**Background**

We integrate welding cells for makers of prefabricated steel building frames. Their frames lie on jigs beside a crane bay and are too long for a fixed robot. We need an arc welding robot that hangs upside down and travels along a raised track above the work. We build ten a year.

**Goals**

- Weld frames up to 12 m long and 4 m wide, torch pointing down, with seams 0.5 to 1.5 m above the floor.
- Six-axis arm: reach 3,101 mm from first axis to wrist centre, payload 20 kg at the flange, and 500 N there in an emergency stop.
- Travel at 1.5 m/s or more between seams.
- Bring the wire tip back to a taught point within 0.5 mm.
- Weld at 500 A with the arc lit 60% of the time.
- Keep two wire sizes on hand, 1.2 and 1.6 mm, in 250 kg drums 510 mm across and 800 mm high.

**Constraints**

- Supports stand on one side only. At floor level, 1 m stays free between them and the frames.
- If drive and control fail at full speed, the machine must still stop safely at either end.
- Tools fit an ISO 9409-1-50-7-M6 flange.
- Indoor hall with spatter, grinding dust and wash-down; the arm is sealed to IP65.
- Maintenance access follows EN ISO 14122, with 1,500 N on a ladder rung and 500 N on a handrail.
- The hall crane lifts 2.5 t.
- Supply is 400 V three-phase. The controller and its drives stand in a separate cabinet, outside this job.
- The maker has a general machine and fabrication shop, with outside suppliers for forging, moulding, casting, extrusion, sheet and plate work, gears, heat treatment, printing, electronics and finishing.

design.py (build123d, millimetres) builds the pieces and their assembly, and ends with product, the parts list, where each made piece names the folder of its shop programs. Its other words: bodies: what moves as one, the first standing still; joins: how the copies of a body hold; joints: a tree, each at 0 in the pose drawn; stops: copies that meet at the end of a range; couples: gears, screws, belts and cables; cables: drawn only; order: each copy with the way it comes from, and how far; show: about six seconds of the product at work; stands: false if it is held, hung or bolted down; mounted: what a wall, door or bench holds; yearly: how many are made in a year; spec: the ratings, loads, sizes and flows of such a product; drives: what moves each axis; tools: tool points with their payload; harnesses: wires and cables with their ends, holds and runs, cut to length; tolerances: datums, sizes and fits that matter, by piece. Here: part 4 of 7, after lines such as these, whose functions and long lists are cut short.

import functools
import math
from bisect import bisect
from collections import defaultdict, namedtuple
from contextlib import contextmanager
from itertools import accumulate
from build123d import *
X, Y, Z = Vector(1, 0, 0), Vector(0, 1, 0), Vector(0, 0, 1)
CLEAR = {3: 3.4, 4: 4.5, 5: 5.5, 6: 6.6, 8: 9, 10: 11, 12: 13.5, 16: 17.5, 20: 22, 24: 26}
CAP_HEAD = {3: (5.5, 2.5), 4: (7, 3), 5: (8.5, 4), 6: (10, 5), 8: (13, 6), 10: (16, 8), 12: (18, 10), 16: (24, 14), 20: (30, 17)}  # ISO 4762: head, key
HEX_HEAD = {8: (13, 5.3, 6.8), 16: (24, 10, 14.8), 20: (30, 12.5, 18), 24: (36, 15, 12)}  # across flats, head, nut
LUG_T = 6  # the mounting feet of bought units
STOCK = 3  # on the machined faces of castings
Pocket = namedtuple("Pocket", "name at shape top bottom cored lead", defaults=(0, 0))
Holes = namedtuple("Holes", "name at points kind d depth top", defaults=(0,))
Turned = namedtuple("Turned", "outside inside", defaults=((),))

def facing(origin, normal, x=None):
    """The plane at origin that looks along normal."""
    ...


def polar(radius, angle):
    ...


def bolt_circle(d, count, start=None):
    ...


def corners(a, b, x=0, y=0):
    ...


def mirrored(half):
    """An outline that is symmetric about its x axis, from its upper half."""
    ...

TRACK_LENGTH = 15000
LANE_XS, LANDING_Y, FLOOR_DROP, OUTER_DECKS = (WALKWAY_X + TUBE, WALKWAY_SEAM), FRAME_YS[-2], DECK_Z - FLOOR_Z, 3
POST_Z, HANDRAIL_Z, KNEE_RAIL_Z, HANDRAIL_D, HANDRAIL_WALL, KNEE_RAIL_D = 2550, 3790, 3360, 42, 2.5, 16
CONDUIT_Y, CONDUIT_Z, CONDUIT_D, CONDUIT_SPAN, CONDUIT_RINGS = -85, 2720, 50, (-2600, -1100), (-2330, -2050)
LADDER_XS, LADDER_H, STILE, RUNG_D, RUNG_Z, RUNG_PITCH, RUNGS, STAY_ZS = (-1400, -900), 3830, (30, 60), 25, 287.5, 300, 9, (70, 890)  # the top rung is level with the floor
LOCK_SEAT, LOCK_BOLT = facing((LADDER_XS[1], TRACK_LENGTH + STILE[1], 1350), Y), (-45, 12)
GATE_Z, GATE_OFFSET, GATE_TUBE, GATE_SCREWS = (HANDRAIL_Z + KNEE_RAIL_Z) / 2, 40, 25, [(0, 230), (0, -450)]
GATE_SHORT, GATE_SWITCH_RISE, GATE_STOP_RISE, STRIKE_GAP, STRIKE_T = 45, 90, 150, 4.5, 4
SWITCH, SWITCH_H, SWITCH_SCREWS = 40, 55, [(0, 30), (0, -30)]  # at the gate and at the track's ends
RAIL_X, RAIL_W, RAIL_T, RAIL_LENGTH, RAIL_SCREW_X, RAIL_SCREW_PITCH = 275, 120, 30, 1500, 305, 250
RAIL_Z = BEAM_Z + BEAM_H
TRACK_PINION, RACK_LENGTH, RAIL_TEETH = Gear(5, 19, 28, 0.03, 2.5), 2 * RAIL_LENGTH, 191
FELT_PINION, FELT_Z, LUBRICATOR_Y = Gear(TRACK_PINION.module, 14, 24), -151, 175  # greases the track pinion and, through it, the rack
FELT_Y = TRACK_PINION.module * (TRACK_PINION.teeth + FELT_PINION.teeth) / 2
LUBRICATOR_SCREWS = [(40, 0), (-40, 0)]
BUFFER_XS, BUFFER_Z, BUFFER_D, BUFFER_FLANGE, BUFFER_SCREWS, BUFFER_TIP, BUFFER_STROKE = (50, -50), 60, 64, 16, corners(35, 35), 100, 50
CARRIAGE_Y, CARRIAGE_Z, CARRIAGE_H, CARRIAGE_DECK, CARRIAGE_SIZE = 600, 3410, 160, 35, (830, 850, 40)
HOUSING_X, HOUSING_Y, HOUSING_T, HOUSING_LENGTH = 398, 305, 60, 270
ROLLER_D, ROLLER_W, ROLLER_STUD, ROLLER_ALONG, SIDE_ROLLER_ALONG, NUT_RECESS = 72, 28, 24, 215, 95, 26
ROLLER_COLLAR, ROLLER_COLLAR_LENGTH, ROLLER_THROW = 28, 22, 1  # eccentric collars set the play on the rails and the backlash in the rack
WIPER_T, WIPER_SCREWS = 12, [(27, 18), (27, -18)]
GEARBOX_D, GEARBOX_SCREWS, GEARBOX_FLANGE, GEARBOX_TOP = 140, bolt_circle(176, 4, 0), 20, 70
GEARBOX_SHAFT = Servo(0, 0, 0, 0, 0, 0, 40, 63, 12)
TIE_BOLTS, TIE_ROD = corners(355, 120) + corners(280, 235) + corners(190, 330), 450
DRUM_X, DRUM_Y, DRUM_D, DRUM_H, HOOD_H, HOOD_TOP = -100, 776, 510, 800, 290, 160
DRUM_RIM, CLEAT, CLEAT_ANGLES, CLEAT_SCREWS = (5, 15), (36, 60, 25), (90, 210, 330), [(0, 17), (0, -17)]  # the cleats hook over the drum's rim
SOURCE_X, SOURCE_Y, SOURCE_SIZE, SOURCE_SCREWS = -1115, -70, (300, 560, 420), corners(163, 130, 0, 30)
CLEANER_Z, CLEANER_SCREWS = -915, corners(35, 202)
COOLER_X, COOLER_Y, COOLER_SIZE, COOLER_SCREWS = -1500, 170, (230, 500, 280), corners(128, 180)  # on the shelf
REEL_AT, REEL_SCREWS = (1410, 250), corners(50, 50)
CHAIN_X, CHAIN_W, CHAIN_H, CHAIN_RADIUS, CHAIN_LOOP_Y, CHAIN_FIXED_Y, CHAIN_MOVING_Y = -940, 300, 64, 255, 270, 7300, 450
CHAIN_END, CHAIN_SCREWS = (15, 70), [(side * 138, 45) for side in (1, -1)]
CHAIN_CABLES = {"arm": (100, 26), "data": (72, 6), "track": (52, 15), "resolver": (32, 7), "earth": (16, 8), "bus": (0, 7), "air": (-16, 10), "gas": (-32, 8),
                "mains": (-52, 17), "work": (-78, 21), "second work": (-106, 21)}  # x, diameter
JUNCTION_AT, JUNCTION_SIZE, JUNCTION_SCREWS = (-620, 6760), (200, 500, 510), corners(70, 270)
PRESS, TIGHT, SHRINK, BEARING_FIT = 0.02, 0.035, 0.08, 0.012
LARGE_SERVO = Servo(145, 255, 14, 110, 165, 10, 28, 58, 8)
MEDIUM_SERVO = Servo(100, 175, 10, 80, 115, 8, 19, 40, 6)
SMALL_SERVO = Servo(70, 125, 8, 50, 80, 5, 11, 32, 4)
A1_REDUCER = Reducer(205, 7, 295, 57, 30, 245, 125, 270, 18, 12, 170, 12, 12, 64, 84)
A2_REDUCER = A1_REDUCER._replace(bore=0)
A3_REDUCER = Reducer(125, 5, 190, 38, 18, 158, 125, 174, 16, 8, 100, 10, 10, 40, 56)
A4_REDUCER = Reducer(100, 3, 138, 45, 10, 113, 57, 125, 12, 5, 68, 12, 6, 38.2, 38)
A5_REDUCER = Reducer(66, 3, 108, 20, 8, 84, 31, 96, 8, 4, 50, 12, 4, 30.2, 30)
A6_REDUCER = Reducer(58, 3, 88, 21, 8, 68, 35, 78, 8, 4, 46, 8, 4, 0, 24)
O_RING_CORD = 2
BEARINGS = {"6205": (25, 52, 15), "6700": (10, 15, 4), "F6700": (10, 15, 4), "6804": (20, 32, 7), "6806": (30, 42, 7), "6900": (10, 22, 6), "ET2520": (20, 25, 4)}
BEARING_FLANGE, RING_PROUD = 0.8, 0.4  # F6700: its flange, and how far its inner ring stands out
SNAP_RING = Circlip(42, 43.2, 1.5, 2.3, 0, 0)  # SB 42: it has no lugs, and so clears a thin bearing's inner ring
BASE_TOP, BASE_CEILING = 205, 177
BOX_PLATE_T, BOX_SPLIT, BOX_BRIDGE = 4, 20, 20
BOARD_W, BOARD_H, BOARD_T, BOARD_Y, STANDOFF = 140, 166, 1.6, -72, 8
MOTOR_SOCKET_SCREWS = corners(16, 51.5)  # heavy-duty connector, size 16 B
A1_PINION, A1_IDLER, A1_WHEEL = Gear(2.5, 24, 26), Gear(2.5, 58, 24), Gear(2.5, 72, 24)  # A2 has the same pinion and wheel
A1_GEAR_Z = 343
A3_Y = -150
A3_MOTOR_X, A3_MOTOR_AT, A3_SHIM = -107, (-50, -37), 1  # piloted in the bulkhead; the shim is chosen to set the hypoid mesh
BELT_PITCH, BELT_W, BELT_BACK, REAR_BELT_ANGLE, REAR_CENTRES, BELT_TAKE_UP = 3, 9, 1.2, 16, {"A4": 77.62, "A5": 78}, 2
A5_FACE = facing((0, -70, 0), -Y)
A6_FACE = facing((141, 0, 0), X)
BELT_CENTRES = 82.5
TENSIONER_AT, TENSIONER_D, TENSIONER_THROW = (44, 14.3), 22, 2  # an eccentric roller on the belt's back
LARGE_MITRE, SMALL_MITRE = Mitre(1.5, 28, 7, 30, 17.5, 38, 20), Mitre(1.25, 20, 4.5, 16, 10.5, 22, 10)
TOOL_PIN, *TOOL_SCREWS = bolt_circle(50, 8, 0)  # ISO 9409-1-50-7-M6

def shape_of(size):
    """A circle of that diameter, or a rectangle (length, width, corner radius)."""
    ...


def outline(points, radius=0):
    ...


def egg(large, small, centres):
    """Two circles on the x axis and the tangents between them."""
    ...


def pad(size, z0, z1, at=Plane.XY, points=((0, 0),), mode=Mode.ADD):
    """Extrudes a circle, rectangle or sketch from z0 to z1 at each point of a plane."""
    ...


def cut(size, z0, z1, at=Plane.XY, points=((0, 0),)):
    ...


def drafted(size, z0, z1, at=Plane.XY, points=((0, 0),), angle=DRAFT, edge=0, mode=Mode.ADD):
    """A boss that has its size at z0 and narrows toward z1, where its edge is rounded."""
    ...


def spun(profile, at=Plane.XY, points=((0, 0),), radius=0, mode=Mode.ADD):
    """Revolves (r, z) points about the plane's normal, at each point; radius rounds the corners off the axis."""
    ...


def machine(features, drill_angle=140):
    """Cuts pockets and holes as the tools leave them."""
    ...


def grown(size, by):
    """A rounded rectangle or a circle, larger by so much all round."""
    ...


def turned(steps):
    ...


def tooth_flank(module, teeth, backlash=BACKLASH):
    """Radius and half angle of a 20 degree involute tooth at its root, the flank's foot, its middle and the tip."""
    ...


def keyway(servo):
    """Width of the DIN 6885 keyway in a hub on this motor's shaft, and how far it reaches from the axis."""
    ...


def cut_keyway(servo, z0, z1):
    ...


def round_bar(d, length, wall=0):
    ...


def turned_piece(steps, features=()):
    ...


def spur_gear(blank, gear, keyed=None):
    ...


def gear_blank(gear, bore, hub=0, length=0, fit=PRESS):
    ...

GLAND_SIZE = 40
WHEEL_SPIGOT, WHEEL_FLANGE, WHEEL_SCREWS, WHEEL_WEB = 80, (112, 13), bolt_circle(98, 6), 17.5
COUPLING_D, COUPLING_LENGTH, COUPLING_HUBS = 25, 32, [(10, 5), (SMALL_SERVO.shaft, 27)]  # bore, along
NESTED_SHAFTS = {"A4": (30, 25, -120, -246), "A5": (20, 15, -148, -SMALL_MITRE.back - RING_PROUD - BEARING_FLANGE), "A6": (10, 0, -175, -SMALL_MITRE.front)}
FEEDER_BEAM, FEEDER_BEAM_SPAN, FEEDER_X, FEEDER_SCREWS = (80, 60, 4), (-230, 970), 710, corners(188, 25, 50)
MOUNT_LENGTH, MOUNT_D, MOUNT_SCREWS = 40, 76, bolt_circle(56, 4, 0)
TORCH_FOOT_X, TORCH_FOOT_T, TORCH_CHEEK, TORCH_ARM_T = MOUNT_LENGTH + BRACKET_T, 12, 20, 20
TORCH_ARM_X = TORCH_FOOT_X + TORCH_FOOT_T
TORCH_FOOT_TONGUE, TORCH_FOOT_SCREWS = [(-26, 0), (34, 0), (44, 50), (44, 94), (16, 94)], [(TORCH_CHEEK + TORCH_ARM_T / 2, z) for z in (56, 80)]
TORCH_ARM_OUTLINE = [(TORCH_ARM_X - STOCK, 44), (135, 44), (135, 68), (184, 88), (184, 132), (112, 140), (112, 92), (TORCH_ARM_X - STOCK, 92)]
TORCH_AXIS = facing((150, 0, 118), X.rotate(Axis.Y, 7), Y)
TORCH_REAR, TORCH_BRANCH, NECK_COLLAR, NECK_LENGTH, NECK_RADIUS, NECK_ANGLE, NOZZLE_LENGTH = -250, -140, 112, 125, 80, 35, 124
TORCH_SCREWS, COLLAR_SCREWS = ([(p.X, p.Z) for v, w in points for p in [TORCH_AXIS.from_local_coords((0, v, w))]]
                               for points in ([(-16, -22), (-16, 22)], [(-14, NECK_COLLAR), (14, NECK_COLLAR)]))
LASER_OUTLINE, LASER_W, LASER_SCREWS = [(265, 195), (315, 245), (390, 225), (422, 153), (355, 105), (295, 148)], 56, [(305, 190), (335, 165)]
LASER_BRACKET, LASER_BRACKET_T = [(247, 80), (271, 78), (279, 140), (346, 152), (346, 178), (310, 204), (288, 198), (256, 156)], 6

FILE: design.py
TORCH_ARM_END = facing((TORCH_ARM_X, 0, TORCH_ARM_T / 2), -X)
TORCH_ARM_CUTS = [Pocket("foot face", TORCH_ARM_END.shift_origin(TORCH_ARM_END.origin + Y * 68), (100, 86, 42), STOCK + 1, 0),
                  Holes("foot screws", TORCH_ARM_END, [(z, 0) for _, z in TORCH_FOOT_SCREWS], "tap", 8, 21),
                  Holes("torch screws", Plane.XY.offset(TORCH_ARM_T), TORCH_SCREWS, "drill", CLEAR[6], TORCH_ARM_T + 1)]
TORCH_FOOT_CUTS = [Holes("arm screws", Plane.XY.offset(TORCH_FOOT_T), TORCH_FOOT_SCREWS, "drill", CLEAR[8], TORCH_FOOT_T + 1),
                   Holes("mount screws", Plane.XY.offset(TORCH_FOOT_T), MOUNT_SCREWS, "drill", CLEAR[6], TORCH_FOOT_T + 1)]


def torch_arm_blank():
    with BuildPart() as part:
        pad(outline(TORCH_ARM_OUTLINE, 5), 0, TORCH_ARM_T)
    return part.part


def make_torch_arm():
    with BuildPart() as part:
        add(torch_arm_blank())
        machine(TORCH_ARM_CUTS)
    return part.part


def make_torch_foot():
    with BuildPart() as part:
        pad(MOUNT_D, 0, TORCH_FOOT_T)
        pad(outline(TORCH_FOOT_TONGUE, 5), 0, TORCH_FOOT_T)
        machine(TORCH_FOOT_CUTS)
    return part.part


def make_laser_bracket():
    with BuildPart() as part:
        pad(outline(LASER_BRACKET, 5), 0, LASER_BRACKET_T)
        cut(CLEAR[6], 0, LASER_BRACKET_T, points=COLLAR_SCREWS + LASER_SCREWS)
    return part.part


# ---------------------------------------------------------------- standard parts


def hexagon(across):
    return outline(bolt_circle(across / math.cos(math.pi / 6), 6, 0))


def make_screw(d, length):
    head, key = CAP_HEAD[d]
    with BuildPart() as part:
        spun([(0, -length), (d / 2 - 0.4, -length), (d / 2, 0.4 - length), (d / 2, 0), (head / 2, 0), (head / 2, 0.9 * d), (head / 2 - 0.1 * d, d), (0, d)])
        cut(hexagon(key), 0.45 * d, d)
    return part.part


def make_bolt(d, length):
    with BuildPart() as part:
        pad(d, -length, 0)
        pad(hexagon(HEX_HEAD[d][0]), 0, HEX_HEAD[d][1])
    return part.part


def make_nut(d):
    with BuildPart() as part:
        pad(hexagon(HEX_HEAD[d][0]), 0, HEX_HEAD[d][2])
        cut(d, 0, HEX_HEAD[d][2])
    return part.part


def make_dowel(d, length):
    return turned_piece(Turned([(d, length)]))


def make_diamond_pin(d, length):
    """The second pin of a pair. Its upper half is relieved along y, the line to the first, and bears only across it."""
    with BuildPart() as part:
        add(make_dowel(d, length))
        for side in (1, -1):
            cut(outline([(-0.65 * d, 0), (0, side * 0.4 * d), (0.65 * d, 0), (0, side * 2 * d)]), length / 2, length)
    return part.part


def make_tie_rod():
    with BuildPart() as part:
        pad(20, -TIE_ROD, 0)
    return part.part


def make_circlip(clip):
    way, root = math.copysign(1, clip.seat - clip.groove), clip.groove / 2
    with BuildPart() as part:
        with BuildSketch():
            Circle(max(root, root + way * clip.back))
            Circle(min(root, root + way * clip.back), mode=Mode.SUBTRACT)
            eyes = [polar(root + way * (clip.lug / 2 + 0.1), side * math.degrees(clip.lug / root)) for side in (1, -1)]
            Rectangle(2 * root, 2 * eyes[0][1], align=(Align.MIN, Align.CENTER), mode=Mode.SUBTRACT)
            with Locations(*eyes):
                Circle(clip.lug / 2)
                Circle(clip.hole / 2, mode=Mode.SUBTRACT)
        extrude(amount=clip.t)
    return part.part


def make_snap_ring():
    with BuildPart() as part:
        add(round_bar(SNAP_RING.groove, SNAP_RING.t, SNAP_RING.back))
        cut((SNAP_RING.groove, 8), 0, SNAP_RING.t, points=[(SNAP_RING.groove / 2, 0)])
    return part.part


def make_oil_plug():
    with BuildPart() as part:
        spun([(0, -8), (5, -8), (5, 0), (7.5, 0), (7.5, 3), (0, 3)])
        cut(hexagon(5), -2, 3)
    return part.part


def make_standoff():
    with BuildPart() as part:
        pad(hexagon(5.5), 0, STANDOFF)
        pad(3, -BOX_PLATE_T, 0)
        cut(3, 2, STANDOFF)
    return part.part


def make_ring(bore, outside, width):
    return round_bar(outside, width, (outside - bore) / 2)


def make_bearing(kind, inner):
    bore, outside, width = BEARINGS[kind]
    split, flanged = bore + 0.32 * (outside - bore), kind.startswith("F")
    with BuildPart() as part:
        if inner:
            pad(split, -RING_PROUD * flanged, width + RING_PROUD * flanged)
        else:
            pad(outside, 0, width)
            if flanged:
                pad(outside + 1.5, 0, BEARING_FLANGE)
        cut(bore if inner else split + 0.1, -1, width + 1)
    return part.part


def make_shaft_seal(bore, outside, width):
    r, wall = bore / 2, min(1.5, (outside - bore) / 8)
    with BuildPart() as part:
        spun([(r + wall / 2, 0), (outside / 2, 0), (outside / 2, width), (outside / 2 - wall, width), (outside / 2 - wall, wall),
              (r + 1.5 * wall, wall), (r + 1.5 * wall, 0.85 * width), (r, 0.7 * width), (r, 0.55 * width)])
    return part.part


def make_o_ring(bore):
    """It stands a fifth of its cord out of the recess, and the reducer's flange squeezes it flush."""
    with BuildPart() as part:
        with Locations((0, 0, -0.3 * O_RING_CORD)):
            Torus((bore + O_RING_CORD) / 2, O_RING_CORD / 2)
    return part.part


BUFFER_ROD, BUFFER_BUTTON = 20, 12


def make_buffer():
    with BuildPart() as part:
        pad(BUFFER_D, -105, BUFFER_TIP - BUFFER_BUTTON - BUFFER_STROKE)
        pad((88, 88, 6), 0, BUFFER_FLANGE)
        cut(CLEAR[10], 0, BUFFER_FLANGE, points=BUFFER_SCREWS)
        cut(BUFFER_ROD + 0.06, -BUFFER_STROKE, BUFFER_TIP)
    return part.part


def make_buffer_plunger():
    with BuildPart() as part:
        pad(BUFFER_ROD, 0, BUFFER_TIP)
        pad(50, BUFFER_TIP - BUFFER_BUTTON, BUFFER_TIP)
    return part.part


SWITCH_SOCKET = facing((SWITCH / 2 + 12, 0, 20), X)


def make_safety_switch():
    """It senses steel within 15 mm of its top."""
    with BuildPart() as part:
        pad((STILE[0], 76, 4), 0, LUG_T)
        pad((SWITCH, SWITCH, 3), 0, SWITCH_H)
        pad(12, -13, 0, SWITCH_SOCKET)
        cut(CLEAR[8], 0, LUG_T, points=SWITCH_SCREWS)
    return part.part


def make_ladder_lock():
    """Its body stands beside the stile, and its bolt reaches through the ladder's guard."""
    x, d = LOCK_BOLT
    with BuildPart() as part:
        pad((STILE[0], 76, 4), 0, LUG_T)
        pad((60, 160, 4), 0, 45, points=[(44, 0)])
        pad((72, d + 4), 0, 12, points=[(-16, 0)])
        pad(d, -30, 0, points=[(x, 0)])
        cut(CLEAR[8], 0, LUG_T, points=SWITCH_SCREWS)
    return part.part


def make_gate_hinge():
    """The closing spring lies in its barrel, whose slot ends the swing."""
    (_, upper), (_, lower) = GATE_SCREWS
    with BuildPart() as part:
        pad((STILE[0], upper - lower + STILE[0], 4), -GATE_OFFSET, LUG_T - GATE_OFFSET, Plane.XZ, [(0, (upper + lower) / 2)])
        pad((10, GATE_OFFSET), -110, 110, points=[(0, GATE_OFFSET / 2)])
        pad(44, -110, 110)
        cut(GATE_TUBE + 0.2, -110, 110)
        cut((36, 36), -5.1, 5.1, points=[(13, -13)])
        cut(CLEAR[8], -GATE_OFFSET, LUG_T - GATE_OFFSET, Plane.XZ, GATE_SCREWS)
    return part.part


def make_gate_leaf():
    span, height = LADDER_XS[1] - LADDER_XS[0], HANDRAIL_Z - KNEE_RAIL_Z
    width, strike, middle = span - GATE_SHORT, SWITCH_H + STRIKE_GAP - GATE_OFFSET, (GATE_SWITCH_RISE + GATE_STOP_RISE) / 2
    with BuildPart() as part:
        sweep(shape_of(GATE_TUBE), (Plane.XZ * Pos(width / 2, -FLOOR_DROP / 2) * shape_of((width, height + FLOOR_DROP, 60))).wire())
        pad(KNEE_RAIL_D, 0, width, Plane.YZ, [(0, -height / 2)])
        pad(10, 0, 22, Plane.YZ)
        pad((12, 60), 0, strike, Plane.XZ, [(width, middle)])
        pad((GATE_SHORT + SWITCH, 100, 4), strike, strike + STRIKE_T, Plane.XZ, [((width + span) / 2, middle)])
        pad(16, -GATE_OFFSET, strike, Plane.XZ, [(span, GATE_STOP_RISE)])  # shuts against the stile
    return part.part


def make_lubricator():
    """Its flange lies under the carriage at z = 0, and its arm feeds the felt pinion through the spindle."""
    spindle, arm = [(0, FELT_Y - LUBRICATOR_Y)], FELT_Z + FELT_PINION.width + 0.2
    with BuildPart() as part:
        pad((96, 20, 4), -LUG_T, 0)
        pad(60, arm + 5, 0)
        pad(Rot(0, 0, -90) * egg(16, 12, LUBRICATOR_Y - FELT_Y), arm, arm + 16)
        pad(12, FELT_Z - 2, arm, points=spindle)
        pad(20, FELT_Z - 2, FELT_Z - 0.2, points=spindle)
        cut(CLEAR[6], -LUG_T, 0, points=LUBRICATOR_SCREWS)
    return part.part


def make_felt_pinion():
    return spur_gear(gear_blank(FELT_PINION, 12.1, fit=0), FELT_PINION)


def make_rail_wiper():
    """Its felt lies on the rail's three tracks."""
    edge = RAIL_X + RAIL_W - HOUSING_X
    with BuildPart() as part:
        pad((72, 56, 5), 0, WIPER_T, points=[(4, 0)])
        cut((40, RAIL_T), 0, WIPER_T, points=[(edge - 20, 0)])
        cut(CLEAR[6], 0, WIPER_T, points=WIPER_SCREWS)
    return part.part


def make_plastic_cap(hole, rim):
    with BuildPart() as part:
        pad(grown(hole, 0.1), -8, 0)
        chamfer(part.edges().group_by(Axis.Z)[0], 1)
        cut(grown(hole, -3), -8, 0)
        pad(grown(hole, rim), 0, 3)
        chamfer(part.edges().group_by(Axis.Z)[-1], 2)
        if isinstance(hole, tuple):
            cut(6, 1, 3, points=[(0, hole[1] / 3), (0, -hole[1] / 3)])
    return part.part


EARTH_BOSS, EARTH_STUD, EARTH_LUG = 10, 24, 1.5


def make_earth_stud():
    with BuildPart() as part:
        pad(hexagon(17), 0, EARTH_BOSS)
        pad(8, -13, EARTH_STUD)
    return part.part


def make_stud_clamp(bore, height, stud, stud_length):
    """A rubber-lined clamp that stands on its stud; the cable runs along x."""
    with BuildPart() as part:
        pad(stud, -stud_length, 0)
        pad(hexagon(stud + 3), 0, height - bore / 2 - 1)
        pad(bore + 12, -13, 13, Plane.YZ, [(0, height)])
        cut(bore, -13, 13, Plane.YZ, [(0, height)])
    return part.part


TWIN_CLAMP, TWIN_CLAMP_H = {"arm": 0, "data": 22}, 24


def make_boom_cable_clamp():
    with BuildPart() as part:
        pad(8, -16, 0)
        pad((50, 2 * TWIN_CLAMP_H - 4, 4), -12, 12, Plane.YZ, [(5, TWIN_CLAMP_H - 2)])
        for lane, y in TWIN_CLAMP.items():
            cut(CHAIN_CABLES[lane][1], -12, 12, Plane.YZ, [(y, TWIN_CLAMP_H)])
    return part.part


GLAND_THREAD, GLAND_NUT = 9, 5
BUNDLES = {"base": 27.5, "conduit": 31, "elbow": 20.5, "motors": 20, "wrist motors": 19}  # across the arm's harness


def make_lock_nut(d):
    with BuildPart() as part:
        pad(hexagon(d + 4), 0, GLAND_NUT)
        cut(d, 0, GLAND_NUT)
    return part.part


def make_gland(bore, d=GLAND_SIZE):
    with BuildPart() as part:
        pad(hexagon(d + 4), 0, 6)
        drafted(d + 2, 6, d - 10, angle=8, edge=3)
        pad(d, -GLAND_THREAD, 0)
        cut(bore, -GLAND_THREAD, d)
    return part.part


GROMMET_LENGTH, GROMMET_RIM, GROMMET_SQUEEZE = 14, 3, 0.1


def make_elbow_grommet():
    """It closes the hollow A3 reducer round the harness; its sealing ribs are drawn squeezed flat"""
    with BuildPart() as part:
        pad(grown(A3_REDUCER.bore, GROMMET_SQUEEZE), -GROMMET_LENGTH, 0)
        chamfer(part.edges().group_by(Axis.Z)[0], 1)
        pad(grown(A3_REDUCER.bore, GROMMET_RIM), 0, GROMMET_RIM)
        cut(BUNDLES["elbow"], -GROMMET_LENGTH, GROMMET_RIM)
    return part.part


def make_roller_stud():
    with BuildPart() as part:
        spun([(0, -51), (ROLLER_STUD / 2, -51), (ROLLER_STUD / 2, 0), (22, 0), (22, 4), (18, 4), (18, ROLLER_W - 2), (22, ROLLER_W - 2), (22, ROLLER_W + 2), (0, ROLLER_W + 2)])
        pad(ROLLER_COLLAR - 0.02, -ROLLER_COLLAR_LENGTH, 0, points=[(ROLLER_THROW, 0)])
        cut(hexagon(14), ROLLER_W - 6, ROLLER_W + 2)
    return part.part


def make_roller():
    with BuildPart() as part:
        spun([(22.1, 1), (ROLLER_D / 2, 1), (ROLLER_D / 2, ROLLER_W + 1), (22.1, ROLLER_W + 1), (22.1, ROLLER_W - 2.05), (18.03, ROLLER_W - 2.05), (18.03, 4.05), (22.1, 4.05)])
    return part.part


def make_mitre_gear(mitre):
    """The apex of the pitch cone is the origin; a gap lies on +x."""
    radius, virtual = mitre.module * mitre.teeth / 2, mitre.teeth * math.sqrt(2)
    toe = 1 - mitre.face / (radius * math.sqrt(2))
    heel = lambda height, k=1: (k * (radius + height * mitre.module / math.sqrt(2)), k * (radius - height * mitre.module / math.sqrt(2)))
    flank = [polar(r, 180 / virtual - 0.92 * half) for r, half in tooth_flank(mitre.module, virtual)]
    flank = [(x - radius * math.sqrt(2), y) for x, y in [*flank, (flank[-1][0] + mitre.module / 2, flank[-1][1])]]
    bore = (mitre.bore - TIGHT) / 2
    with BuildPart() as gap:
        loft([Plane((k * radius, 0, k * radius), (1, 0, -1), (1, 0, 1)) * outline(mirrored([(k * x, k * y) for x, y in flank])) for k in (toe - 0.05, 1.05)], ruled=True)
    with BuildPart() as part:
        spun([heel(1), heel(-1.6), (mitre.hub / 2, heel(-1.6)[1]), (mitre.hub / 2, mitre.back), (bore, mitre.back), (bore, mitre.front), (2 * toe * radius - mitre.front, mitre.front), heel(1, toe)])
        add([Rot(0, 0, 360 * k / mitre.teeth) * gap.part for k in range(mitre.teeth)], mode=Mode.SUBTRACT)
    return part.part


CLAMP_SEAT = 3


def clamp_screw(bore, hub, along):
    """The seat of the screw across a hub's slit, which lies toward -x."""
    return facing((-(bore + hub) / 4, CLAMP_SEAT, along), Y)


def pulley_screw(pulley):
    return clamp_screw(pulley.bore, pulley.hub, (pulley.hub_length - 1) / 2)


def cut_clamp(seat, screw):
    cut((30, 1), seat.origin.Z - 5.5, seat.origin.Z + 5.5, points=[(-15, 0)])
    cut(CAP_HEAD[screw][0] + 0.2, 0, 30, seat)
    cut(CLEAR[screw], -CLAMP_SEAT, 0, seat)
    cut(screw, -30, 0, seat)


def over_pulley(pulley):
    return pulley.teeth * BELT_PITCH / math.pi - 0.76


def belt_middle(pulley):
    return pulley.hub_length + pulley.flange_at_hub + (BELT_W + 1) / 2


def make_pulley(pulley):
    """It is keyed on a motor's shaft, and clamped on the others."""
    d, start, end = over_pulley(pulley), pulley.hub_length, pulley.hub_length + BELT_W + 2
    flange = start if pulley.flange_at_hub else end - 1
    with BuildPart() as part:
        pad(d, start, end)
        cut(2, start, end, points=bolt_circle(d - 0.5, pulley.teeth))
        pad(d + 4, flange, flange + 1)
        pad(pulley.hub, 0, start)
        if pulley.bore == SMALL_SERVO.shaft:
            cut(pulley.bore - PRESS, 0, end)
            cut_keyway(SMALL_SERVO, 0, end)
        else:
            cut(pulley.bore, 0, end)
            cut((pulley.hub, pulley.hub), start - 1, start, points=[(-pulley.hub / 2, 0)])
            cut_clamp(pulley_screw(pulley), 4)
    return part.part


def round_wheels(wheels, grow):
    """The area inside a line that runs anticlockwise round (place, radius) wheels; a roller on its back has a negative radius."""
    circles, spans = [(Vector(at), radius + grow) for at, radius in wheels], []
    for (a, ra), (b, rb) in zip(circles, circles[1:] + circles[:1]):
        out = (b - a).normalized().rotate(Axis.Z, -math.degrees(math.acos((ra - rb) / (b - a).length)))
        spans.append((a + out * ra, b + out * rb))
    with BuildSketch() as area:
        with BuildLine():
            for (start, end), (onward, _) in zip(spans, spans[1:] + spans[:1]):
                Line(start, end)
                TangentArc(end, onward, tangent=end - start)
        make_face()
    return area.sketch


def make_belt(pulleys, centres, *rollers):
    wheels = [*(((x, 0), over_pulley(pulley) / 2) for x, pulley in zip((0, centres), pulleys)), *rollers]
    with BuildPart() as part:
        pad(round_wheels(wheels, BELT_BACK), -BELT_W / 2, BELT_W / 2)
        cut(round_wheels(wheels, 0), -BELT_W / 2, BELT_W / 2)
    return part.part


WRIST_BELT_Z, TENSIONER_H, TENSIONER_GRIP = 16.5, 21, 17


def make_tensioner_hub():
    with BuildPart() as part:
        turned(Turned([(18, WRIST_BELT_Z - 5.2), (14, TENSIONER_H - 2), (17, TENSIONER_H)]))
        cut(CLEAR[5], 0, TENSIONER_H, points=[(TENSIONER_THROW, 0)])
        cut(9, TENSIONER_GRIP, TENSIONER_H, points=[(TENSIONER_THROW, 0)])
    return part.part


def make_tensioner_roller():
    with BuildPart() as part:
        pad(TENSIONER_D, WRIST_BELT_Z - 5, WRIST_BELT_Z + 5)
        cut(14.06, 0, TENSIONER_H)
        cut(17.4, TENSIONER_H - 2.1, WRIST_BELT_Z + 5)
    return part.part


COUPLING_SCREWS = [clamp_screw(bore, COUPLING_D, along) for bore, along in COUPLING_HUBS]


def make_coupling():
    with BuildPart() as part:
        turned(Turned([(COUPLING_D, 12), (21, 20), (COUPLING_D, COUPLING_LENGTH)], [(10, 16), (SMALL_SERVO.shaft, COUPLING_LENGTH)]))
        cut(keyway(SMALL_SERVO), 20, COUPLING_LENGTH, points=[(0, keyway(SMALL_SERVO)[1] / 2)])
        for seat, relief in zip(COUPLING_SCREWS, (10, 21)):
            cut((COUPLING_D, COUPLING_D), relief, relief + 1, points=[(-COUPLING_D / 2, 0)])
            cut_clamp(seat, 3)
    return part.part


# ---------------------------------------------------------------- servo motors: the flange's face is z = 0, sockets lie toward +x


RESOLVER_LID = (132, 10)  # the round end of a large motor


def servo_parts(servo):
    """Where the stator, the brake and the resolver's cap end."""
    return -round(0.62 * servo.length), -round(0.84 * servo.length), -servo.length


def servo_sockets(servo):
    """The mouths of the power socket and the resolver socket."""
    stator, brake, cap = servo_parts(servo)
    if servo is LARGE_SERVO:
        return [facing((servo.square / 2 + 20, 0, (a + b) / 2), X) for a, b in ((stator, brake), (brake, cap))]
    return [facing((servo.square / 2 + 9, y, z), Z, Y) for y, z in ((12, stator - 6), (-12, brake - 2))]


def servo_section(servo):
    with BuildSketch() as sketch:
        Rectangle(servo.square, servo.square)
        with Locations(*corners(servo.square / 2, servo.square / 2)):
            RectangleRounded(*[servo.square - servo.circle / math.sqrt(2) + CAP_HEAD[servo.screw][0] + 3] * 2, servo.screw / 2, mode=Mode.SUBTRACT)
    return sketch.sketch


def socket_on(servo, mouth):
    if servo is LARGE_SERVO:
        pad(26, -26, 0, mouth)
    else:
        pad((19, 20), -14, 0, mouth, [(0, 2)])

def make_servo_stator(servo):
    end = servo_parts(servo)[0]
    with BuildPart() as part:
        pad((servo.square, servo.square, servo.screw), -servo.flange, 0)
        pad(servo.pilot - 0.04, 0, 3)
        pad(servo_section(servo), end, -servo.flange)
        cut(CLEAR[servo.screw], -servo.flange, 0, points=bolt_circle(servo.circle, 4))
        cut(servo.shaft + 0.06, end, 3)
        cut(servo.square / 2 + 1, end + 8, -servo.flange)
    return part.part


def make_servo_rotor(servo):
    stator, _, cap = servo_parts(servo)
    with BuildPart() as part:
        pad(servo.shaft, cap + 6, servo.shaft_length)
        pad(servo.square / 2, stator + 8.1, -servo.flange - 0.1)
        if servo.key:
            pad((keyway(servo)[1] - 0.2, servo.key), 10, servo.shaft_length - 3, points=[(keyway(servo)[1] / 2 - 0.1, 0)])
    return part.part


def make_servo_brake(servo):
    stator, brake, _ = servo_parts(servo)
    with BuildPart() as part:
        pad(servo_section(servo), brake, stator)
        cut(servo.shaft + 1, brake, stator)
        socket_on(servo, servo_sockets(servo)[0])
    return part.part


def make_servo_resolver(servo):
    _, brake, cap = servo_parts(servo)
    with BuildPart() as part:
        pad(servo_section(servo), cap, brake)
        chamfer(part.edges().group_by(Axis.Z)[0], 2)
        if servo is LARGE_SERVO:
            drafted(RESOLVER_LID[0], cap, cap - RESOLVER_LID[1], edge=2)
        cut(servo.shaft + 1, cap + 4, brake)
        socket_on(servo, servo_sockets(servo)[1])
    return part.part


# ---------------------------------------------------------------- reducers: the output's face is z = 0, the case lies below

HYPOID_ROOM, HYPOID_HEAD = (-70, -119), (-50, -22)  # A3: the chamber behind the cycloid stage; the pinion's head along x
WHEEL_SEAT, INPUT_RIB = BASE_TOP - A1_GEAR_Z, (-112, -96)  # A1 and A2: the input's flange, and its bearings
HYPOID_AXIS = facing((0, A3_MOTOR_AT[1], A3_Y - A3_MOTOR_AT[0]), X)
# The A1 reducer is the top of its oil bath: the oil stands at its upper main bearing, and goes in at the breather's port
PORT_SEAT_D, PORT_SEAT_DEPTH = 17, 1
A1_LEVEL_PORT = facing((A1_REDUCER.flange / 2 - PORT_SEAT_DEPTH, 0, A1_REDUCER.flange_t / 2 - A1_REDUCER.seat), X)
A1_BREATHER_PORT = facing((A1_REDUCER.pilot / 2 - PORT_SEAT_DEPTH, 0, (A1_REDUCER.flange_t - A1_REDUCER.seat - A1_REDUCER.step) / 2), X)
A1_PORTS, PORT_THREAD = (A1_LEVEL_PORT, A1_BREATHER_PORT), (10, 12)


def carrier_end(reducer):
    return HYPOID_ROOM[0] if reducer is A3_REDUCER else 2 - reducer.length


def race(reducer, gap):
    """The output's outside, with the rib that runs in the main bearings."""
    r, end = reducer.output / 2 - 0.02 + gap, carrier_end(reducer)
    rib = r + (reducer.pilot - reducer.output) / 5
    return [(0, 0), (r, 0), (r, 0.3 * end + gap), (rib, 0.3 * end + gap), (rib, 0.7 * end - gap), (r, 0.7 * end - gap), (r, end - gap), (0, end - gap)]


def make_reducer_case(reducer):
    with BuildPart() as part:
        pad(reducer.pilot - 0.04, -reducer.length, -reducer.step)
        pad(reducer.flange, -reducer.seat, reducer.flange_t - reducer.seat)
        chamfer(part.edges().group_by(Axis.Z)[0] + part.edges().group_by(Axis.Z)[-1], 0.8)
        cut(CLEAR[reducer.screw], -reducer.seat, 0, points=bolt_circle(reducer.circle, reducer.count))
        spun(race(reducer, 0.05), mode=Mode.SUBTRACT)
        if reducer is A1_REDUCER:
            for port in A1_PORTS:
                machine([Pocket("plug seat", port, PORT_SEAT_D, PORT_SEAT_DEPTH + 1, 0), Holes("oil way", port, [(0, 0)], "drill", 8.5, port.origin.X - reducer.output / 2 + 1),
                         Holes("plug", port, [(0, 0)], "tap", *PORT_THREAD)])
        if reducer is A3_REDUCER:
            cut(136, *HYPOID_ROOM)
            pad(reducer.bore + 6, HYPOID_ROOM[1], HYPOID_ROOM[0] - 0.5)
            cut(reducer.bore, -reducer.length, 0)
            cut(30.4, -100, -20, HYPOID_AXIS)  # the unit's own lip seal runs on the pinion's shank in this bore
            for angle in (247.5, 292.5):  # filler and drain
                pad(hexagon(13), reducer.flange / 2 - 1, reducer.flange / 2 + 4, facing((0, 0, reducer.flange_t / 2 - reducer.seat), Vector(polar(1, angle)), Z))
        else:
            cut(reducer.output_circle if reducer in (A1_REDUCER, A2_REDUCER) else reducer.input + 0.2, -reducer.length, 0)  # the large ones lie open to the oil bath
    return part.part


def make_reducer_output(reducer):
    with BuildPart() as part:
        spun(race(reducer, 0))
        cut(reducer.input + 0.06, carrier_end(reducer), 0.4 * carrier_end(reducer))
        if reducer in (A1_REDUCER, A2_REDUCER):
            cut(reducer.input + 16.1, INPUT_RIB[0] - 0.05, INPUT_RIB[1] + 0.05)
        if reducer.bore:
            cut(reducer.bore, carrier_end(reducer), 0)
        cut(reducer.output_screw, -2.5 * reducer.output_screw, 0, points=bolt_circle(reducer.output_circle, reducer.output_count))
    return part.part


def input_sleeve(reducer, steps, bore):
    """The input member: it runs in the output, and steps (diameter, down to z) out of the case's back."""
    top = 0.4 * carrier_end(reducer) - 0.1
    for d, end in steps:
        pad(d, end, top)
    if bore:
        cut(bore, steps[-1][1], top)


def make_geared_input(reducer):
    """Its rib runs in the unit's own bearings; it has a flange and a spigot for the spur wheel."""
    with BuildPart() as part:
        pad(WHEEL_FLANGE[0], WHEEL_SEAT, WHEEL_SEAT + WHEEL_FLANGE[1])
        pad(reducer.input + 16, *INPUT_RIB)
        input_sleeve(reducer, [(reducer.input, WHEEL_SEAT), (WHEEL_SPIGOT - 0.02, WHEEL_SEAT - A1_WHEEL.width)], A1_REDUCER.bore + 2)
        cut(6, WHEEL_SEAT, WHEEL_SEAT + WHEEL_FLANGE[1], points=WHEEL_SCREWS)
    return part.part


def make_a3_crown():
    with BuildPart() as part:
        input_sleeve(A3_REDUCER, [(A3_REDUCER.input, HYPOID_ROOM[0] - 2)], 0)
        spun([(0, HYPOID_ROOM[0] - 1), (65, HYPOID_ROOM[0] - 1), (65, HYPOID_ROOM[0] - 14), (44, HYPOID_ROOM[0] - 14), (44, HYPOID_ROOM[0] - 8), (0, HYPOID_ROOM[0] - 8)])
        cut(A3_REDUCER.bore + 7, *HYPOID_ROOM[::-1])
        cut(A3_REDUCER.bore + 7, HYPOID_ROOM[0], 0)
    return part.part


def make_a3_pinion():
    """From the motor's flange."""
    face = A3_MOTOR_X
    with BuildPart() as part:
        spun([(0, 6), (15, 6), (15, HYPOID_HEAD[0] - face), (13.5, HYPOID_HEAD[0] - face), (11, HYPOID_HEAD[1] - face), (0, HYPOID_HEAD[1] - face)])
        cut(MEDIUM_SERVO.shaft - PRESS, 0, MEDIUM_SERVO.shaft_length + 1)
        cut_keyway(MEDIUM_SERVO, 0, MEDIUM_SERVO.shaft_length)
    return part.part


def make_a4_input():
    with BuildPart() as part:
        input_sleeve(A4_REDUCER, [(A4_REDUCER.input, -A4_REDUCER.length)], NESTED_SHAFTS["A4"][0] - PRESS)
    return part.part


def make_a5_input():
    with BuildPart() as part:
        input_sleeve(A5_REDUCER, [(A5_REDUCER.input, A5_FACE.origin.Y + LARGE_MITRE.back), (LARGE_MITRE.bore, A5_FACE.origin.Y + 18)], 14)
    return part.part


def make_a6_input():
    apex = BELT_CENTRES - A6_FACE.origin.X
    with BuildPart() as part:
        input_sleeve(A6_REDUCER, [(A6_REDUCER.input, apex + SMALL_MITRE.back), (SMALL_MITRE.bore, apex + 10.5)], 0)
    return part.part


GEARBOX_END = RAIL_Z + RAIL_T - TRACK_PINION.width - CARRIAGE_Z - CARRIAGE_H
GEARBOX_NOSE = GEARBOX_END + GEARBOX_SHAFT.shaft_length


def make_gearbox_case():
    with BuildPart() as part:
        spun([(0, GEARBOX_NOSE), (45, GEARBOX_NOSE), (50, -160), (GEARBOX_D / 2 - 0.02, -140), (GEARBOX_D / 2 - 0.02, 0), (100, 0), (100, GEARBOX_FLANGE), (0, GEARBOX_FLANGE)])
        pad((LARGE_SERVO.square, LARGE_SERVO.square, 10), GEARBOX_FLANGE, GEARBOX_TOP)
        cut(CLEAR[12], 0, GEARBOX_FLANGE, points=GEARBOX_SCREWS)
        cut(LARGE_SERVO.screw, GEARBOX_TOP - 22, GEARBOX_TOP, points=bolt_circle(LARGE_SERVO.circle, 4))
        cut(LARGE_SERVO.pilot, -120.05, GEARBOX_TOP)
        cut(50.06, GEARBOX_NOSE, 0)
    return part.part


def make_gearbox_output():
    with BuildPart() as part:
        spun([(0, GEARBOX_END), (20, GEARBOX_END), (20, GEARBOX_NOSE - 7), (25, GEARBOX_NOSE - 7), (25, -120), (54.9, -120), (54.9, -20), (20.1, -20), (20.1, -70), (0, -70)])
        pad((keyway(GEARBOX_SHAFT)[1] - 0.2, GEARBOX_SHAFT.key), GEARBOX_END + 3, GEARBOX_NOSE - 12, points=[(keyway(GEARBOX_SHAFT)[1] / 2 - 0.1, 0)])
    return part.part


def make_gearbox_sun():
    with BuildPart() as part:
        spun([(0, -69.9), (20, -69.9), (20, 0), (25, 0), (25, GEARBOX_TOP - 8), (0, GEARBOX_TOP - 8)])
        cut(LARGE_SERVO.shaft - PRESS, GEARBOX_TOP - LARGE_SERVO.shaft_length - 1, GEARBOX_TOP)
        cut_keyway(LARGE_SERVO, GEARBOX_TOP - LARGE_SERVO.shaft_length, GEARBOX_TOP)
    return part.part


# ---------------------------------------------------------------- connectors, chain and welding gear


LATCH_PEGS = [(24, 38), (-24, 38)]


def make_motor_socket():
    with BuildPart() as part:
        pad((43, 113, 4), 0, 4)
        pad((43, 93, 4), 4, 28)
        pad((35, 81), -14, 0)
        cut(CLEAR[4], 0, 4, points=MOTOR_SOCKET_SCREWS)
        cut((35, 81), 12, 28)
        for side in (1, -1):
            pad((14, 34, 5), side * 21.5, side * 24, Plane.YZ, [(y, z - 10) for y, z in LATCH_PEGS])
        cut(5, -25, 25, Plane.YZ, LATCH_PEGS)
    return part.part


PLUG_LENGTH = 118


def make_motor_plug():
    with BuildPart() as part:
        pad((35, 81), 12, 28)
        drafted((43, 93, 8), 28, 96, angle=2, edge=4)
        pad(5, -25, 25, Plane.YZ, LATCH_PEGS)
        pad(hexagon(32), 96, 104)
        drafted(32, 104, PLUG_LENGTH, angle=8)
    return part.part


def make_data_socket():
    with BuildPart() as part:
        pad(hexagon(20), 0, 4)
        pad(12, 4, 14)
        pad(16, -14, 0)
    return part.part


def make_energy_chain():
    """A closed chain, with the carriage at the near end; its links are drawn as one band"""
    def band(inner, outer):
        with BuildSketch() as side:
            with BuildLine():
                for r in (inner, outer):
                    Line((CHAIN_FIXED_Y, -r), (CHAIN_LOOP_Y, -r))
                    ThreePointArc((CHAIN_LOOP_Y, -r), (CHAIN_LOOP_Y - r, 0), (CHAIN_LOOP_Y, r))
                    Line((CHAIN_LOOP_Y, r), (CHAIN_MOVING_Y, r))
                Line((CHAIN_FIXED_Y, -inner), (CHAIN_FIXED_Y, -outer))
                Line((CHAIN_MOVING_Y, inner), (CHAIN_MOVING_Y, outer))
            make_face()
        return side.sketch

    with BuildPart() as part:
        pad(band(CHAIN_RADIUS - CHAIN_H, CHAIN_RADIUS), -CHAIN_W / 2, CHAIN_W / 2, Plane.YZ, [(0, CHAIN_RADIUS)])
        cut(band(CHAIN_RADIUS - CHAIN_H + 5, CHAIN_RADIUS - 5), 24 - CHAIN_W / 2, CHAIN_W / 2 - 24, Plane.YZ, [(0, CHAIN_RADIUS)])
    return part.part


def make_chain_end():
    """It hooks into the chain at y = 0 and clamps each cable; z = 0 is its middle."""
    with BuildPart() as part:
        pad((CHAIN_W, CHAIN_H, 4), -CHAIN_END[1], -CHAIN_END[0], Plane.XZ)
        pad((CHAIN_W - 48.1, CHAIN_H - 12), -CHAIN_END[0], 40, Plane.XZ)
        cut((CHAIN_W - 60, CHAIN_H - 18), -CHAIN_END[1] + 24, 40, Plane.XZ)
        for x, d in CHAIN_CABLES.values():
            cut(d, -CHAIN_END[1], 0, Plane.XZ, [(x, 0)])
        cut(8, -CHAIN_H / 2, CHAIN_H / 2, points=CHAIN_SCREWS)
    return part.part


JUNCTION_SOCKETS = {lane: (10 * k, 50 + 40 * k) for k, lane in enumerate(CHAIN_CABLES)}  # x, z on its far side


def make_junction_box():
    width, length, height = JUNCTION_SIZE
    with BuildPart() as part:
        pad((width, length + 70, 6), 0, LUG_T)
        pad((width, length, 8), LUG_T, height)
        pad((length - 30, height - 180, 8), -width / 2 - 8, -width / 2, Plane.YZ, [(0, height / 2 + 65)])  # the door swings over the chain and its trough
        pad(34, -length / 2 - 12, -length / 2, Plane.XZ, list(JUNCTION_SOCKETS.values()))
        cut(CLEAR[8], 0, LUG_T, points=JUNCTION_SCREWS)
    return part.part


def make_supply_conduit():
    length = CONDUIT_SPAN[1] - CONDUIT_SPAN[0]
    ribs = [(CONDUIT_D / 2 - 3 * (k % 4 > 1), 12.5 * k) for k in range(int(length / 12.5) + 1)]
    with BuildPart() as part:
        spun([(CONDUIT_D / 2 - 5, 0), *ribs, (CONDUIT_D / 2 - 5, length)])
    return part.part


def make_wire_drum():
    with BuildPart() as part:
        spun([(0, 0), (DRUM_D / 2, 0), (DRUM_D / 2, DRUM_H), (DRUM_D / 2 - 5, DRUM_H), (DRUM_D / 2 - 5, DRUM_H - 150), (160, DRUM_H - 150), (160, 10), (0, 10)])
        spun([(DRUM_D / 2, 0), (DRUM_D / 2 + DRUM_RIM[0], 0), (DRUM_D / 2 + DRUM_RIM[0], DRUM_RIM[1]), (DRUM_D / 2, DRUM_RIM[1])])
    return part.part


def make_drum_hood():
    r, top = DRUM_D / 2, HOOD_TOP / 2
    with BuildPart() as part:
        spun([(r - 8, -30), (r - 5, -30), (r - 5, 0), (r, 0), (top, HOOD_H), (6, HOOD_H), (6, HOOD_H - 4), (top - 3, HOOD_H - 4), (r - 8, 4)])
    return part.part


def make_welding_source():
    width, length, height = SOURCE_SIZE
    with BuildPart() as part:
        pad((width, length, 24), 0, height)
        chamfer(part.edges().group_by(Axis.Z)[-1], 20)
        pad((width + 56, 30, 4), 0, LUG_T, points={(0, y) for _, y in SOURCE_SCREWS})
        cut(CLEAR[8], 0, LUG_T, points=SOURCE_SCREWS)
        drafted((220, 80, 20), height, height + 50, points=[(0, 215), (0, -215)], angle=12)
        pad(26, -190, 190, Plane.XZ, [(70, height + 30), (-70, height + 30)])
        cut((220, 170, 12), length / 2 - 10, length / 2, Plane.XZ, [(0, 300)])
        pad(44, length / 2 - 10, length / 2 + 10, Plane.XZ, [(-55, 300)])
        cut((90, 110, 4), length / 2 - 13, length / 2, Plane.XZ, [(45, 305)])
        cut((220, 10), length / 2 - 8, length / 2, Plane.XZ, [(0, 30 + 22 * k) for k in range(8)])
    return part.part


COOLER_PORTS = {name: facing((x, y, COOLER_SIZE[2]), Z) for name, x, y in (("flow", 80, 160), ("return", 80, 190), ("cooler", 80, 220))}


def make_torch_cooler():
    """Tank, pump and radiator for the torch's water; the filler and the ports lie on top"""
    width, length, height = COOLER_SIZE
    with BuildPart() as part:
        pad((width, length, 12), 0, height)
        pad((width + 56, 30, 4), 0, LUG_T, points={(0, y) for _, y in COOLER_SCREWS})
        cut(CLEAR[8], 0, LUG_T, points=COOLER_SCREWS)
        drafted(60, height, height + 20, points=[(-50, -180)], edge=3)
        for way in (Y, -Y):
            cut((width - 50, 10), -8, 0, facing(way * length / 2 + Z * height / 2, way), [(0, 22 * k) for k in range(-4, 5)])
    return part.part


CLEANER_AIR = facing((75, 155, 35), Y)


def make_torch_cleaner():
    """Its back plate lies on z = 0; y is up."""
    with BuildPart() as part:
        pad((100, 430, 6), 0, LUG_T)
        cut(CLEAR[8], 0, LUG_T, points=CLEANER_SCREWS)
        drafted((95, 270, 10), LUG_T, 120, points=[(45, 10)], edge=5)
        drafted((70, 230, 8), LUG_T, 80, points=[(-38, -35)], edge=4)
        pad(44, -140, -78, Plane.XZ, [(-38, 50)])
        pad(14, -170, -140, Plane.XZ, [(-38, 50)])
        pad(30, -160, -140, Plane.XZ, [(45, 70)])
        pad(18, -15, 0, CLEANER_AIR)
        pad(36, 120, 190, Plane.XZ, [(45, 70)])
    return part.part


REEL_DROP, REEL_INLET, REEL_OUTLET = 400, 220, (215, 0, 270)


def make_hose_reel():
    """Its flange lies on z = 0, and z points down."""
    with BuildPart() as part:
        pad((130, 130, 10), 0, LUG_T)
        cut(CLEAR[8], 0, LUG_T, points=REEL_SCREWS)
        pad((40, 30, 4), LUG_T, REEL_DROP + 70)
        spun([(0, 14), (110, 14), (115, 30), (145, 40), (145, 120), (110, 135), (0, 135)], Plane.XZ, [(0, REEL_DROP)], 6)
        pad((170, 100, 10), -30, 80, Plane.XZ, [(105, REEL_OUTLET[2])])
        pad(36, 190, REEL_OUTLET[0], Plane.YZ, [REEL_OUTLET[1:]])
    return part.part


WIRE_Z = 135
FEEDER_OUTLET, FEEDER_INLET, FEEDER_SIDE = (300, 0, WIRE_Z), (-160, 0, WIRE_Z), Plane.XZ.offset(-26)
# The screws that hold the gear head and the lid on the frame: size, length, thickness of the ears, places
FEEDER_EARS = {"motor": (6, 20, 8, [(-22, 82), (45, 63), (61, 152)]), "lid": (4, 12, 3, [(125, 30), (191, 30)])}


def make_wire_feeder():
    """The frame, with the sockets for both hoses, the gas valve and the knob that sets the rolls' pressure."""
    with BuildPart() as part:
        pad((404, 80, 8), 0, LUG_T, points=[(50, 0)])
        cut(CLEAR[8], 0, LUG_T, points=FEEDER_SCREWS)
        pad(outline([(-122, 0), (222, 0), (222, 176), (-40, 176), (-122, 162)], 5), 0, 84, FEEDER_SIDE)
        chamfer(part.edges().group_by(Axis.Y)[0], 3)
        drafted(52, 24, 150, points=[(-78, 42)], edge=8)
        spun([(0, 170), (6, 170), (6, 194), (11, 196), (11, 226), (0, 226)], points=[(140, -10)])
        spun([(0, 220), (20, 220), (20, 258), (28, 260), (28, 284), (18, 288), (18, FEEDER_OUTLET[0]), (0, FEEDER_OUTLET[0])], Plane.YZ, [(0, WIRE_Z)])
        cut(6, 260, 288, Plane.YZ, [(y, WIRE_Z + z) for y, z in bolt_circle(58, 10)])
        pad(36, FEEDER_INLET[0], -120, Plane.YZ, [(0, WIRE_Z)])
        for d, length, _, points in FEEDER_EARS.values():
            cut(d, 0, length, FEEDER_SIDE, points)
    return part.part


def feeder_ears(piece):
    d, _, t, points = FEEDER_EARS[piece]
    pad(20, -t, 0, FEEDER_SIDE, points)
    cut(CLEAR[d], -t, 0, FEEDER_SIDE, points)


def make_feeder_motor():
    """The worm gear head, with the motor standing out of it at a slant."""
    with BuildPart() as part:
        pad(outline([(-28, 108), (-2, 62), (84, 78), (84, 140), (20, 152), (-22, 140)], 12), -66, 0, FEEDER_SIDE)
        fillet(part.edges().group_by(Axis.Y)[-1], 6)
        spun([(0, 0), (26, 0), (26, 62), (32, 64), (32, 96), (30, 97), (30, 100), (32, 101), (32, 128), (26, 134), (0, 134)], facing((8, 60, 130), Z.rotate(Axis.Y, -13), Y))
        feeder_ears("motor")
    return part.part


def make_feeder_lid():
    """It covers the four feed rolls."""
    with BuildPart() as part:
        drafted((126, 138, 8), 0, -62, FEEDER_SIDE, [(158, 106)], edge=4)
        feeder_ears("lid")
        drafted((120, 132, 5), 0, -59, FEEDER_SIDE, [(158, 106)], mode=Mode.SUBTRACT)
    return part.part


CRASH_SOCKET = facing((MOUNT_D / 2 + 8, 0, 16), X)


def make_collision_mount():
    r = MOUNT_D / 2
    with BuildPart() as part:
        spun([(0, -4), (15.73, -4), (15.73, 0), (r, 0), (r, 26), (r - 3, 28), (r - 3, 32), (r, 34), (r, MOUNT_LENGTH), (0, MOUNT_LENGTH)])
        pad(8, -10, 0, CRASH_SOCKET)
        cut(CLEAR[6], 0, 10, points=TOOL_SCREWS[::2])
        cut(6.05, 0, 7, points=[TOOL_PIN])
        cut(11, 10, MOUNT_LENGTH, points=TOOL_SCREWS[::2])
        cut(6, MOUNT_LENGTH - 16, MOUNT_LENGTH, points=MOUNT_SCREWS)
    return part.part


BRANCH_MOUTH = facing(TORCH_AXIS.offset(TORCH_BRANCH).origin, X.rotate(Axis.Y, -42), Y).offset(44)
LASER_SOCKET = facing((Vector(LASER_OUTLINE[0]) + LASER_OUTLINE[1]).rotate(Axis.X, 90) / 2 + Y * (TORCH_CHEEK - LASER_W / 2), Z.rotate(Axis.Y, -45), Y).offset(42)


def make_torch():
    with BuildPart() as torch:
        spun([(0, TORCH_REAR), (16, TORCH_REAR), (17, -200), (20, -196), (20, -124), (14, -118), (14, 36), (15, 38), (15, 50), (11, 52),
              (11, 72), (13, 73), (13, 82), (10, 84), (10, NECK_LENGTH), (0, NECK_LENGTH)])
        pad((2 * TORCH_CHEEK, 48, 5), -34, 34, points=[(0, -3)])
        pad((2 * TORCH_CHEEK, 44, 4), NECK_COLLAR - 10, NECK_COLLAR + 10)
        revolve(shape_of(18).face().moved(Pos(0, 0, NECK_LENGTH)), Axis((0, -NECK_RADIUS, NECK_LENGTH), X), NECK_ANGLE)
        nozzle = Plane(Pos(0, -NECK_RADIUS, NECK_LENGTH) * Rot(NECK_ANGLE, 0, 0) * Pos(0, NECK_RADIUS))
        spun([(0, 0), (9, 0), (9, 14), (11, 15), (11, 24), (9, 25), (9, 42), (14, 46), (14, 64), (11, 68), (11, 98), (8, 112), (0.6, 112), (0.6, NOZZLE_LENGTH), (0, NOZZLE_LENGTH)], nozzle)
        for x in (7, -7):  # the cooling water's flow and return
            with BuildLine() as pipe:
                FilletPolyline((x, 8, -112), (x, 32, -70), (x, 32, 46), (x, 4, 46), radius=14)
            sweep(Plane(pipe.wire() @ 0, z_dir=pipe.wire() % 0) * shape_of(6), pipe.wire())
    with BuildPart() as part:
        add(TORCH_AXIS * torch.part)
        pad(26, -40, 0, BRANCH_MOUTH)
        cut(6, -TORCH_CHEEK, 16 - TORCH_CHEEK, Plane.XZ, TORCH_SCREWS + COLLAR_SCREWS)
    return part.part


def make_laser_head():
    a, b = (Vector(x, TORCH_CHEEK - LASER_W / 2, z) for x, z in LASER_OUTLINE[3:5])
    window = facing((a + b) / 2, Y.cross(a - b).normalized(), Y)
    with BuildPart() as part:
        pad(outline(LASER_OUTLINE, 6), -TORCH_CHEEK, LASER_W - TORCH_CHEEK, Plane.XZ)
        chamfer(part.edges().group_by(Axis.Y)[0], 2)
        pad((LASER_W - 4, 74, 4), -44, -36, LASER_SOCKET)
        drafted(38, -36, 0, LASER_SOCKET, angle=4, edge=2)
        pad((LASER_W - 8, 72, 4), -1, 12, window)  # spatter shield
        cut((LASER_W - 14, 66, 2), 0, 12, window)
        cut(6, -TORCH_CHEEK, 16 - TORCH_CHEEK, Plane.XZ, LASER_SCREWS)
    return part.part


# ---------------------------------------------------------------- where the pieces go, and in which order

PLACES, BODIES, JOINS, JOINTS, COUPLES, DRIVES, STEPS = defaultdict(list), defaultdict(list), [], [], [], [], [[]]
MOTORS = {}  # axis: size, frame, the copies that carry the sockets
EARTH_STUDS = {}  # body: copy, seat
HERE = Location()

OVERTRAVEL = 12.5
TRAVEL = TRACK_LENGTH - 2 * CARRIAGE_Y
# Range from the pose with the link arm plumb and the forearm level, speed, continuous and peak torque or force
# motor  N m  ratio  efficiency  gives      at full speed
# track  22   10     0.9         4,170 N    3,820 rpm, 317 V of back EMF
# A1     22   138    0.78        2,370 N m  4,140 rpm, 344 V
# A2     22   171    0.8         3,010 N m  4,560 rpm, 379 V
# A3     8.5  150    0.75        956 N m    4,000 rpm, 343 V
# A4     1.7  76.5   0.65        85 N m     5,480 rpm, 296 V
# A5     1.7  80     0.65        88 N m     5,730 rpm, 310 V
# A6     1.7  50     0.6         51 N m     5,250 rpm, 284 V; the wrist's ratings are those of its reducers
AXES = {"track": (-OVERTRAVEL, TRAVEL + OVERTRAVEL, 1900, 3500, 9500), "A1": (-185, 185, 180, 2100, 5000), "A2": (-85, 150, 160, 3000, 6000),
        "A3": (-210, 80, 160, 950, 2000), "A4": (-350, 350, 430, 76, 216), "A5": (-125, 125, 430, 82, 178), "A6": (-350, 350, 630, 25, 56)}
POSE = {"A1": 3, "A3": -1.5}
# Under the boom A2 ends at 110 degrees; its whole range is free with the arm turned along the track.
# The controller's work space limits keep the arm and torch off the boom, the columns and each other in every other pose
TURNED_CLEAR = {"A2": {"after": {"A1": -90}}}


def located(where):
    return where.location if isinstance(where, Plane) else where


def each(where):
    return where if isinstance(where, list) else [where]


def join(copies, **others):
    for how, other in others.items():
        JOINS.extend([copy, other[k * len(other) // len(copies)], how] for k, copy in enumerate(copies))


def couple(follower, driver, ratio, between, **more):
    COUPLES.append({"follows": follower, "drive": driver, **({"ratio": ratio} if ratio else {}), "between": between, **more})


def across_x(x, y, z):
    return facing((x, y, z), X)


def across_y(x, y, z):
    return facing((x, y, z), -Y)


PINS, SMALL_PINS = ("Dowel", "Diamond pin"), ("Small dowel", "Small diamond pin")
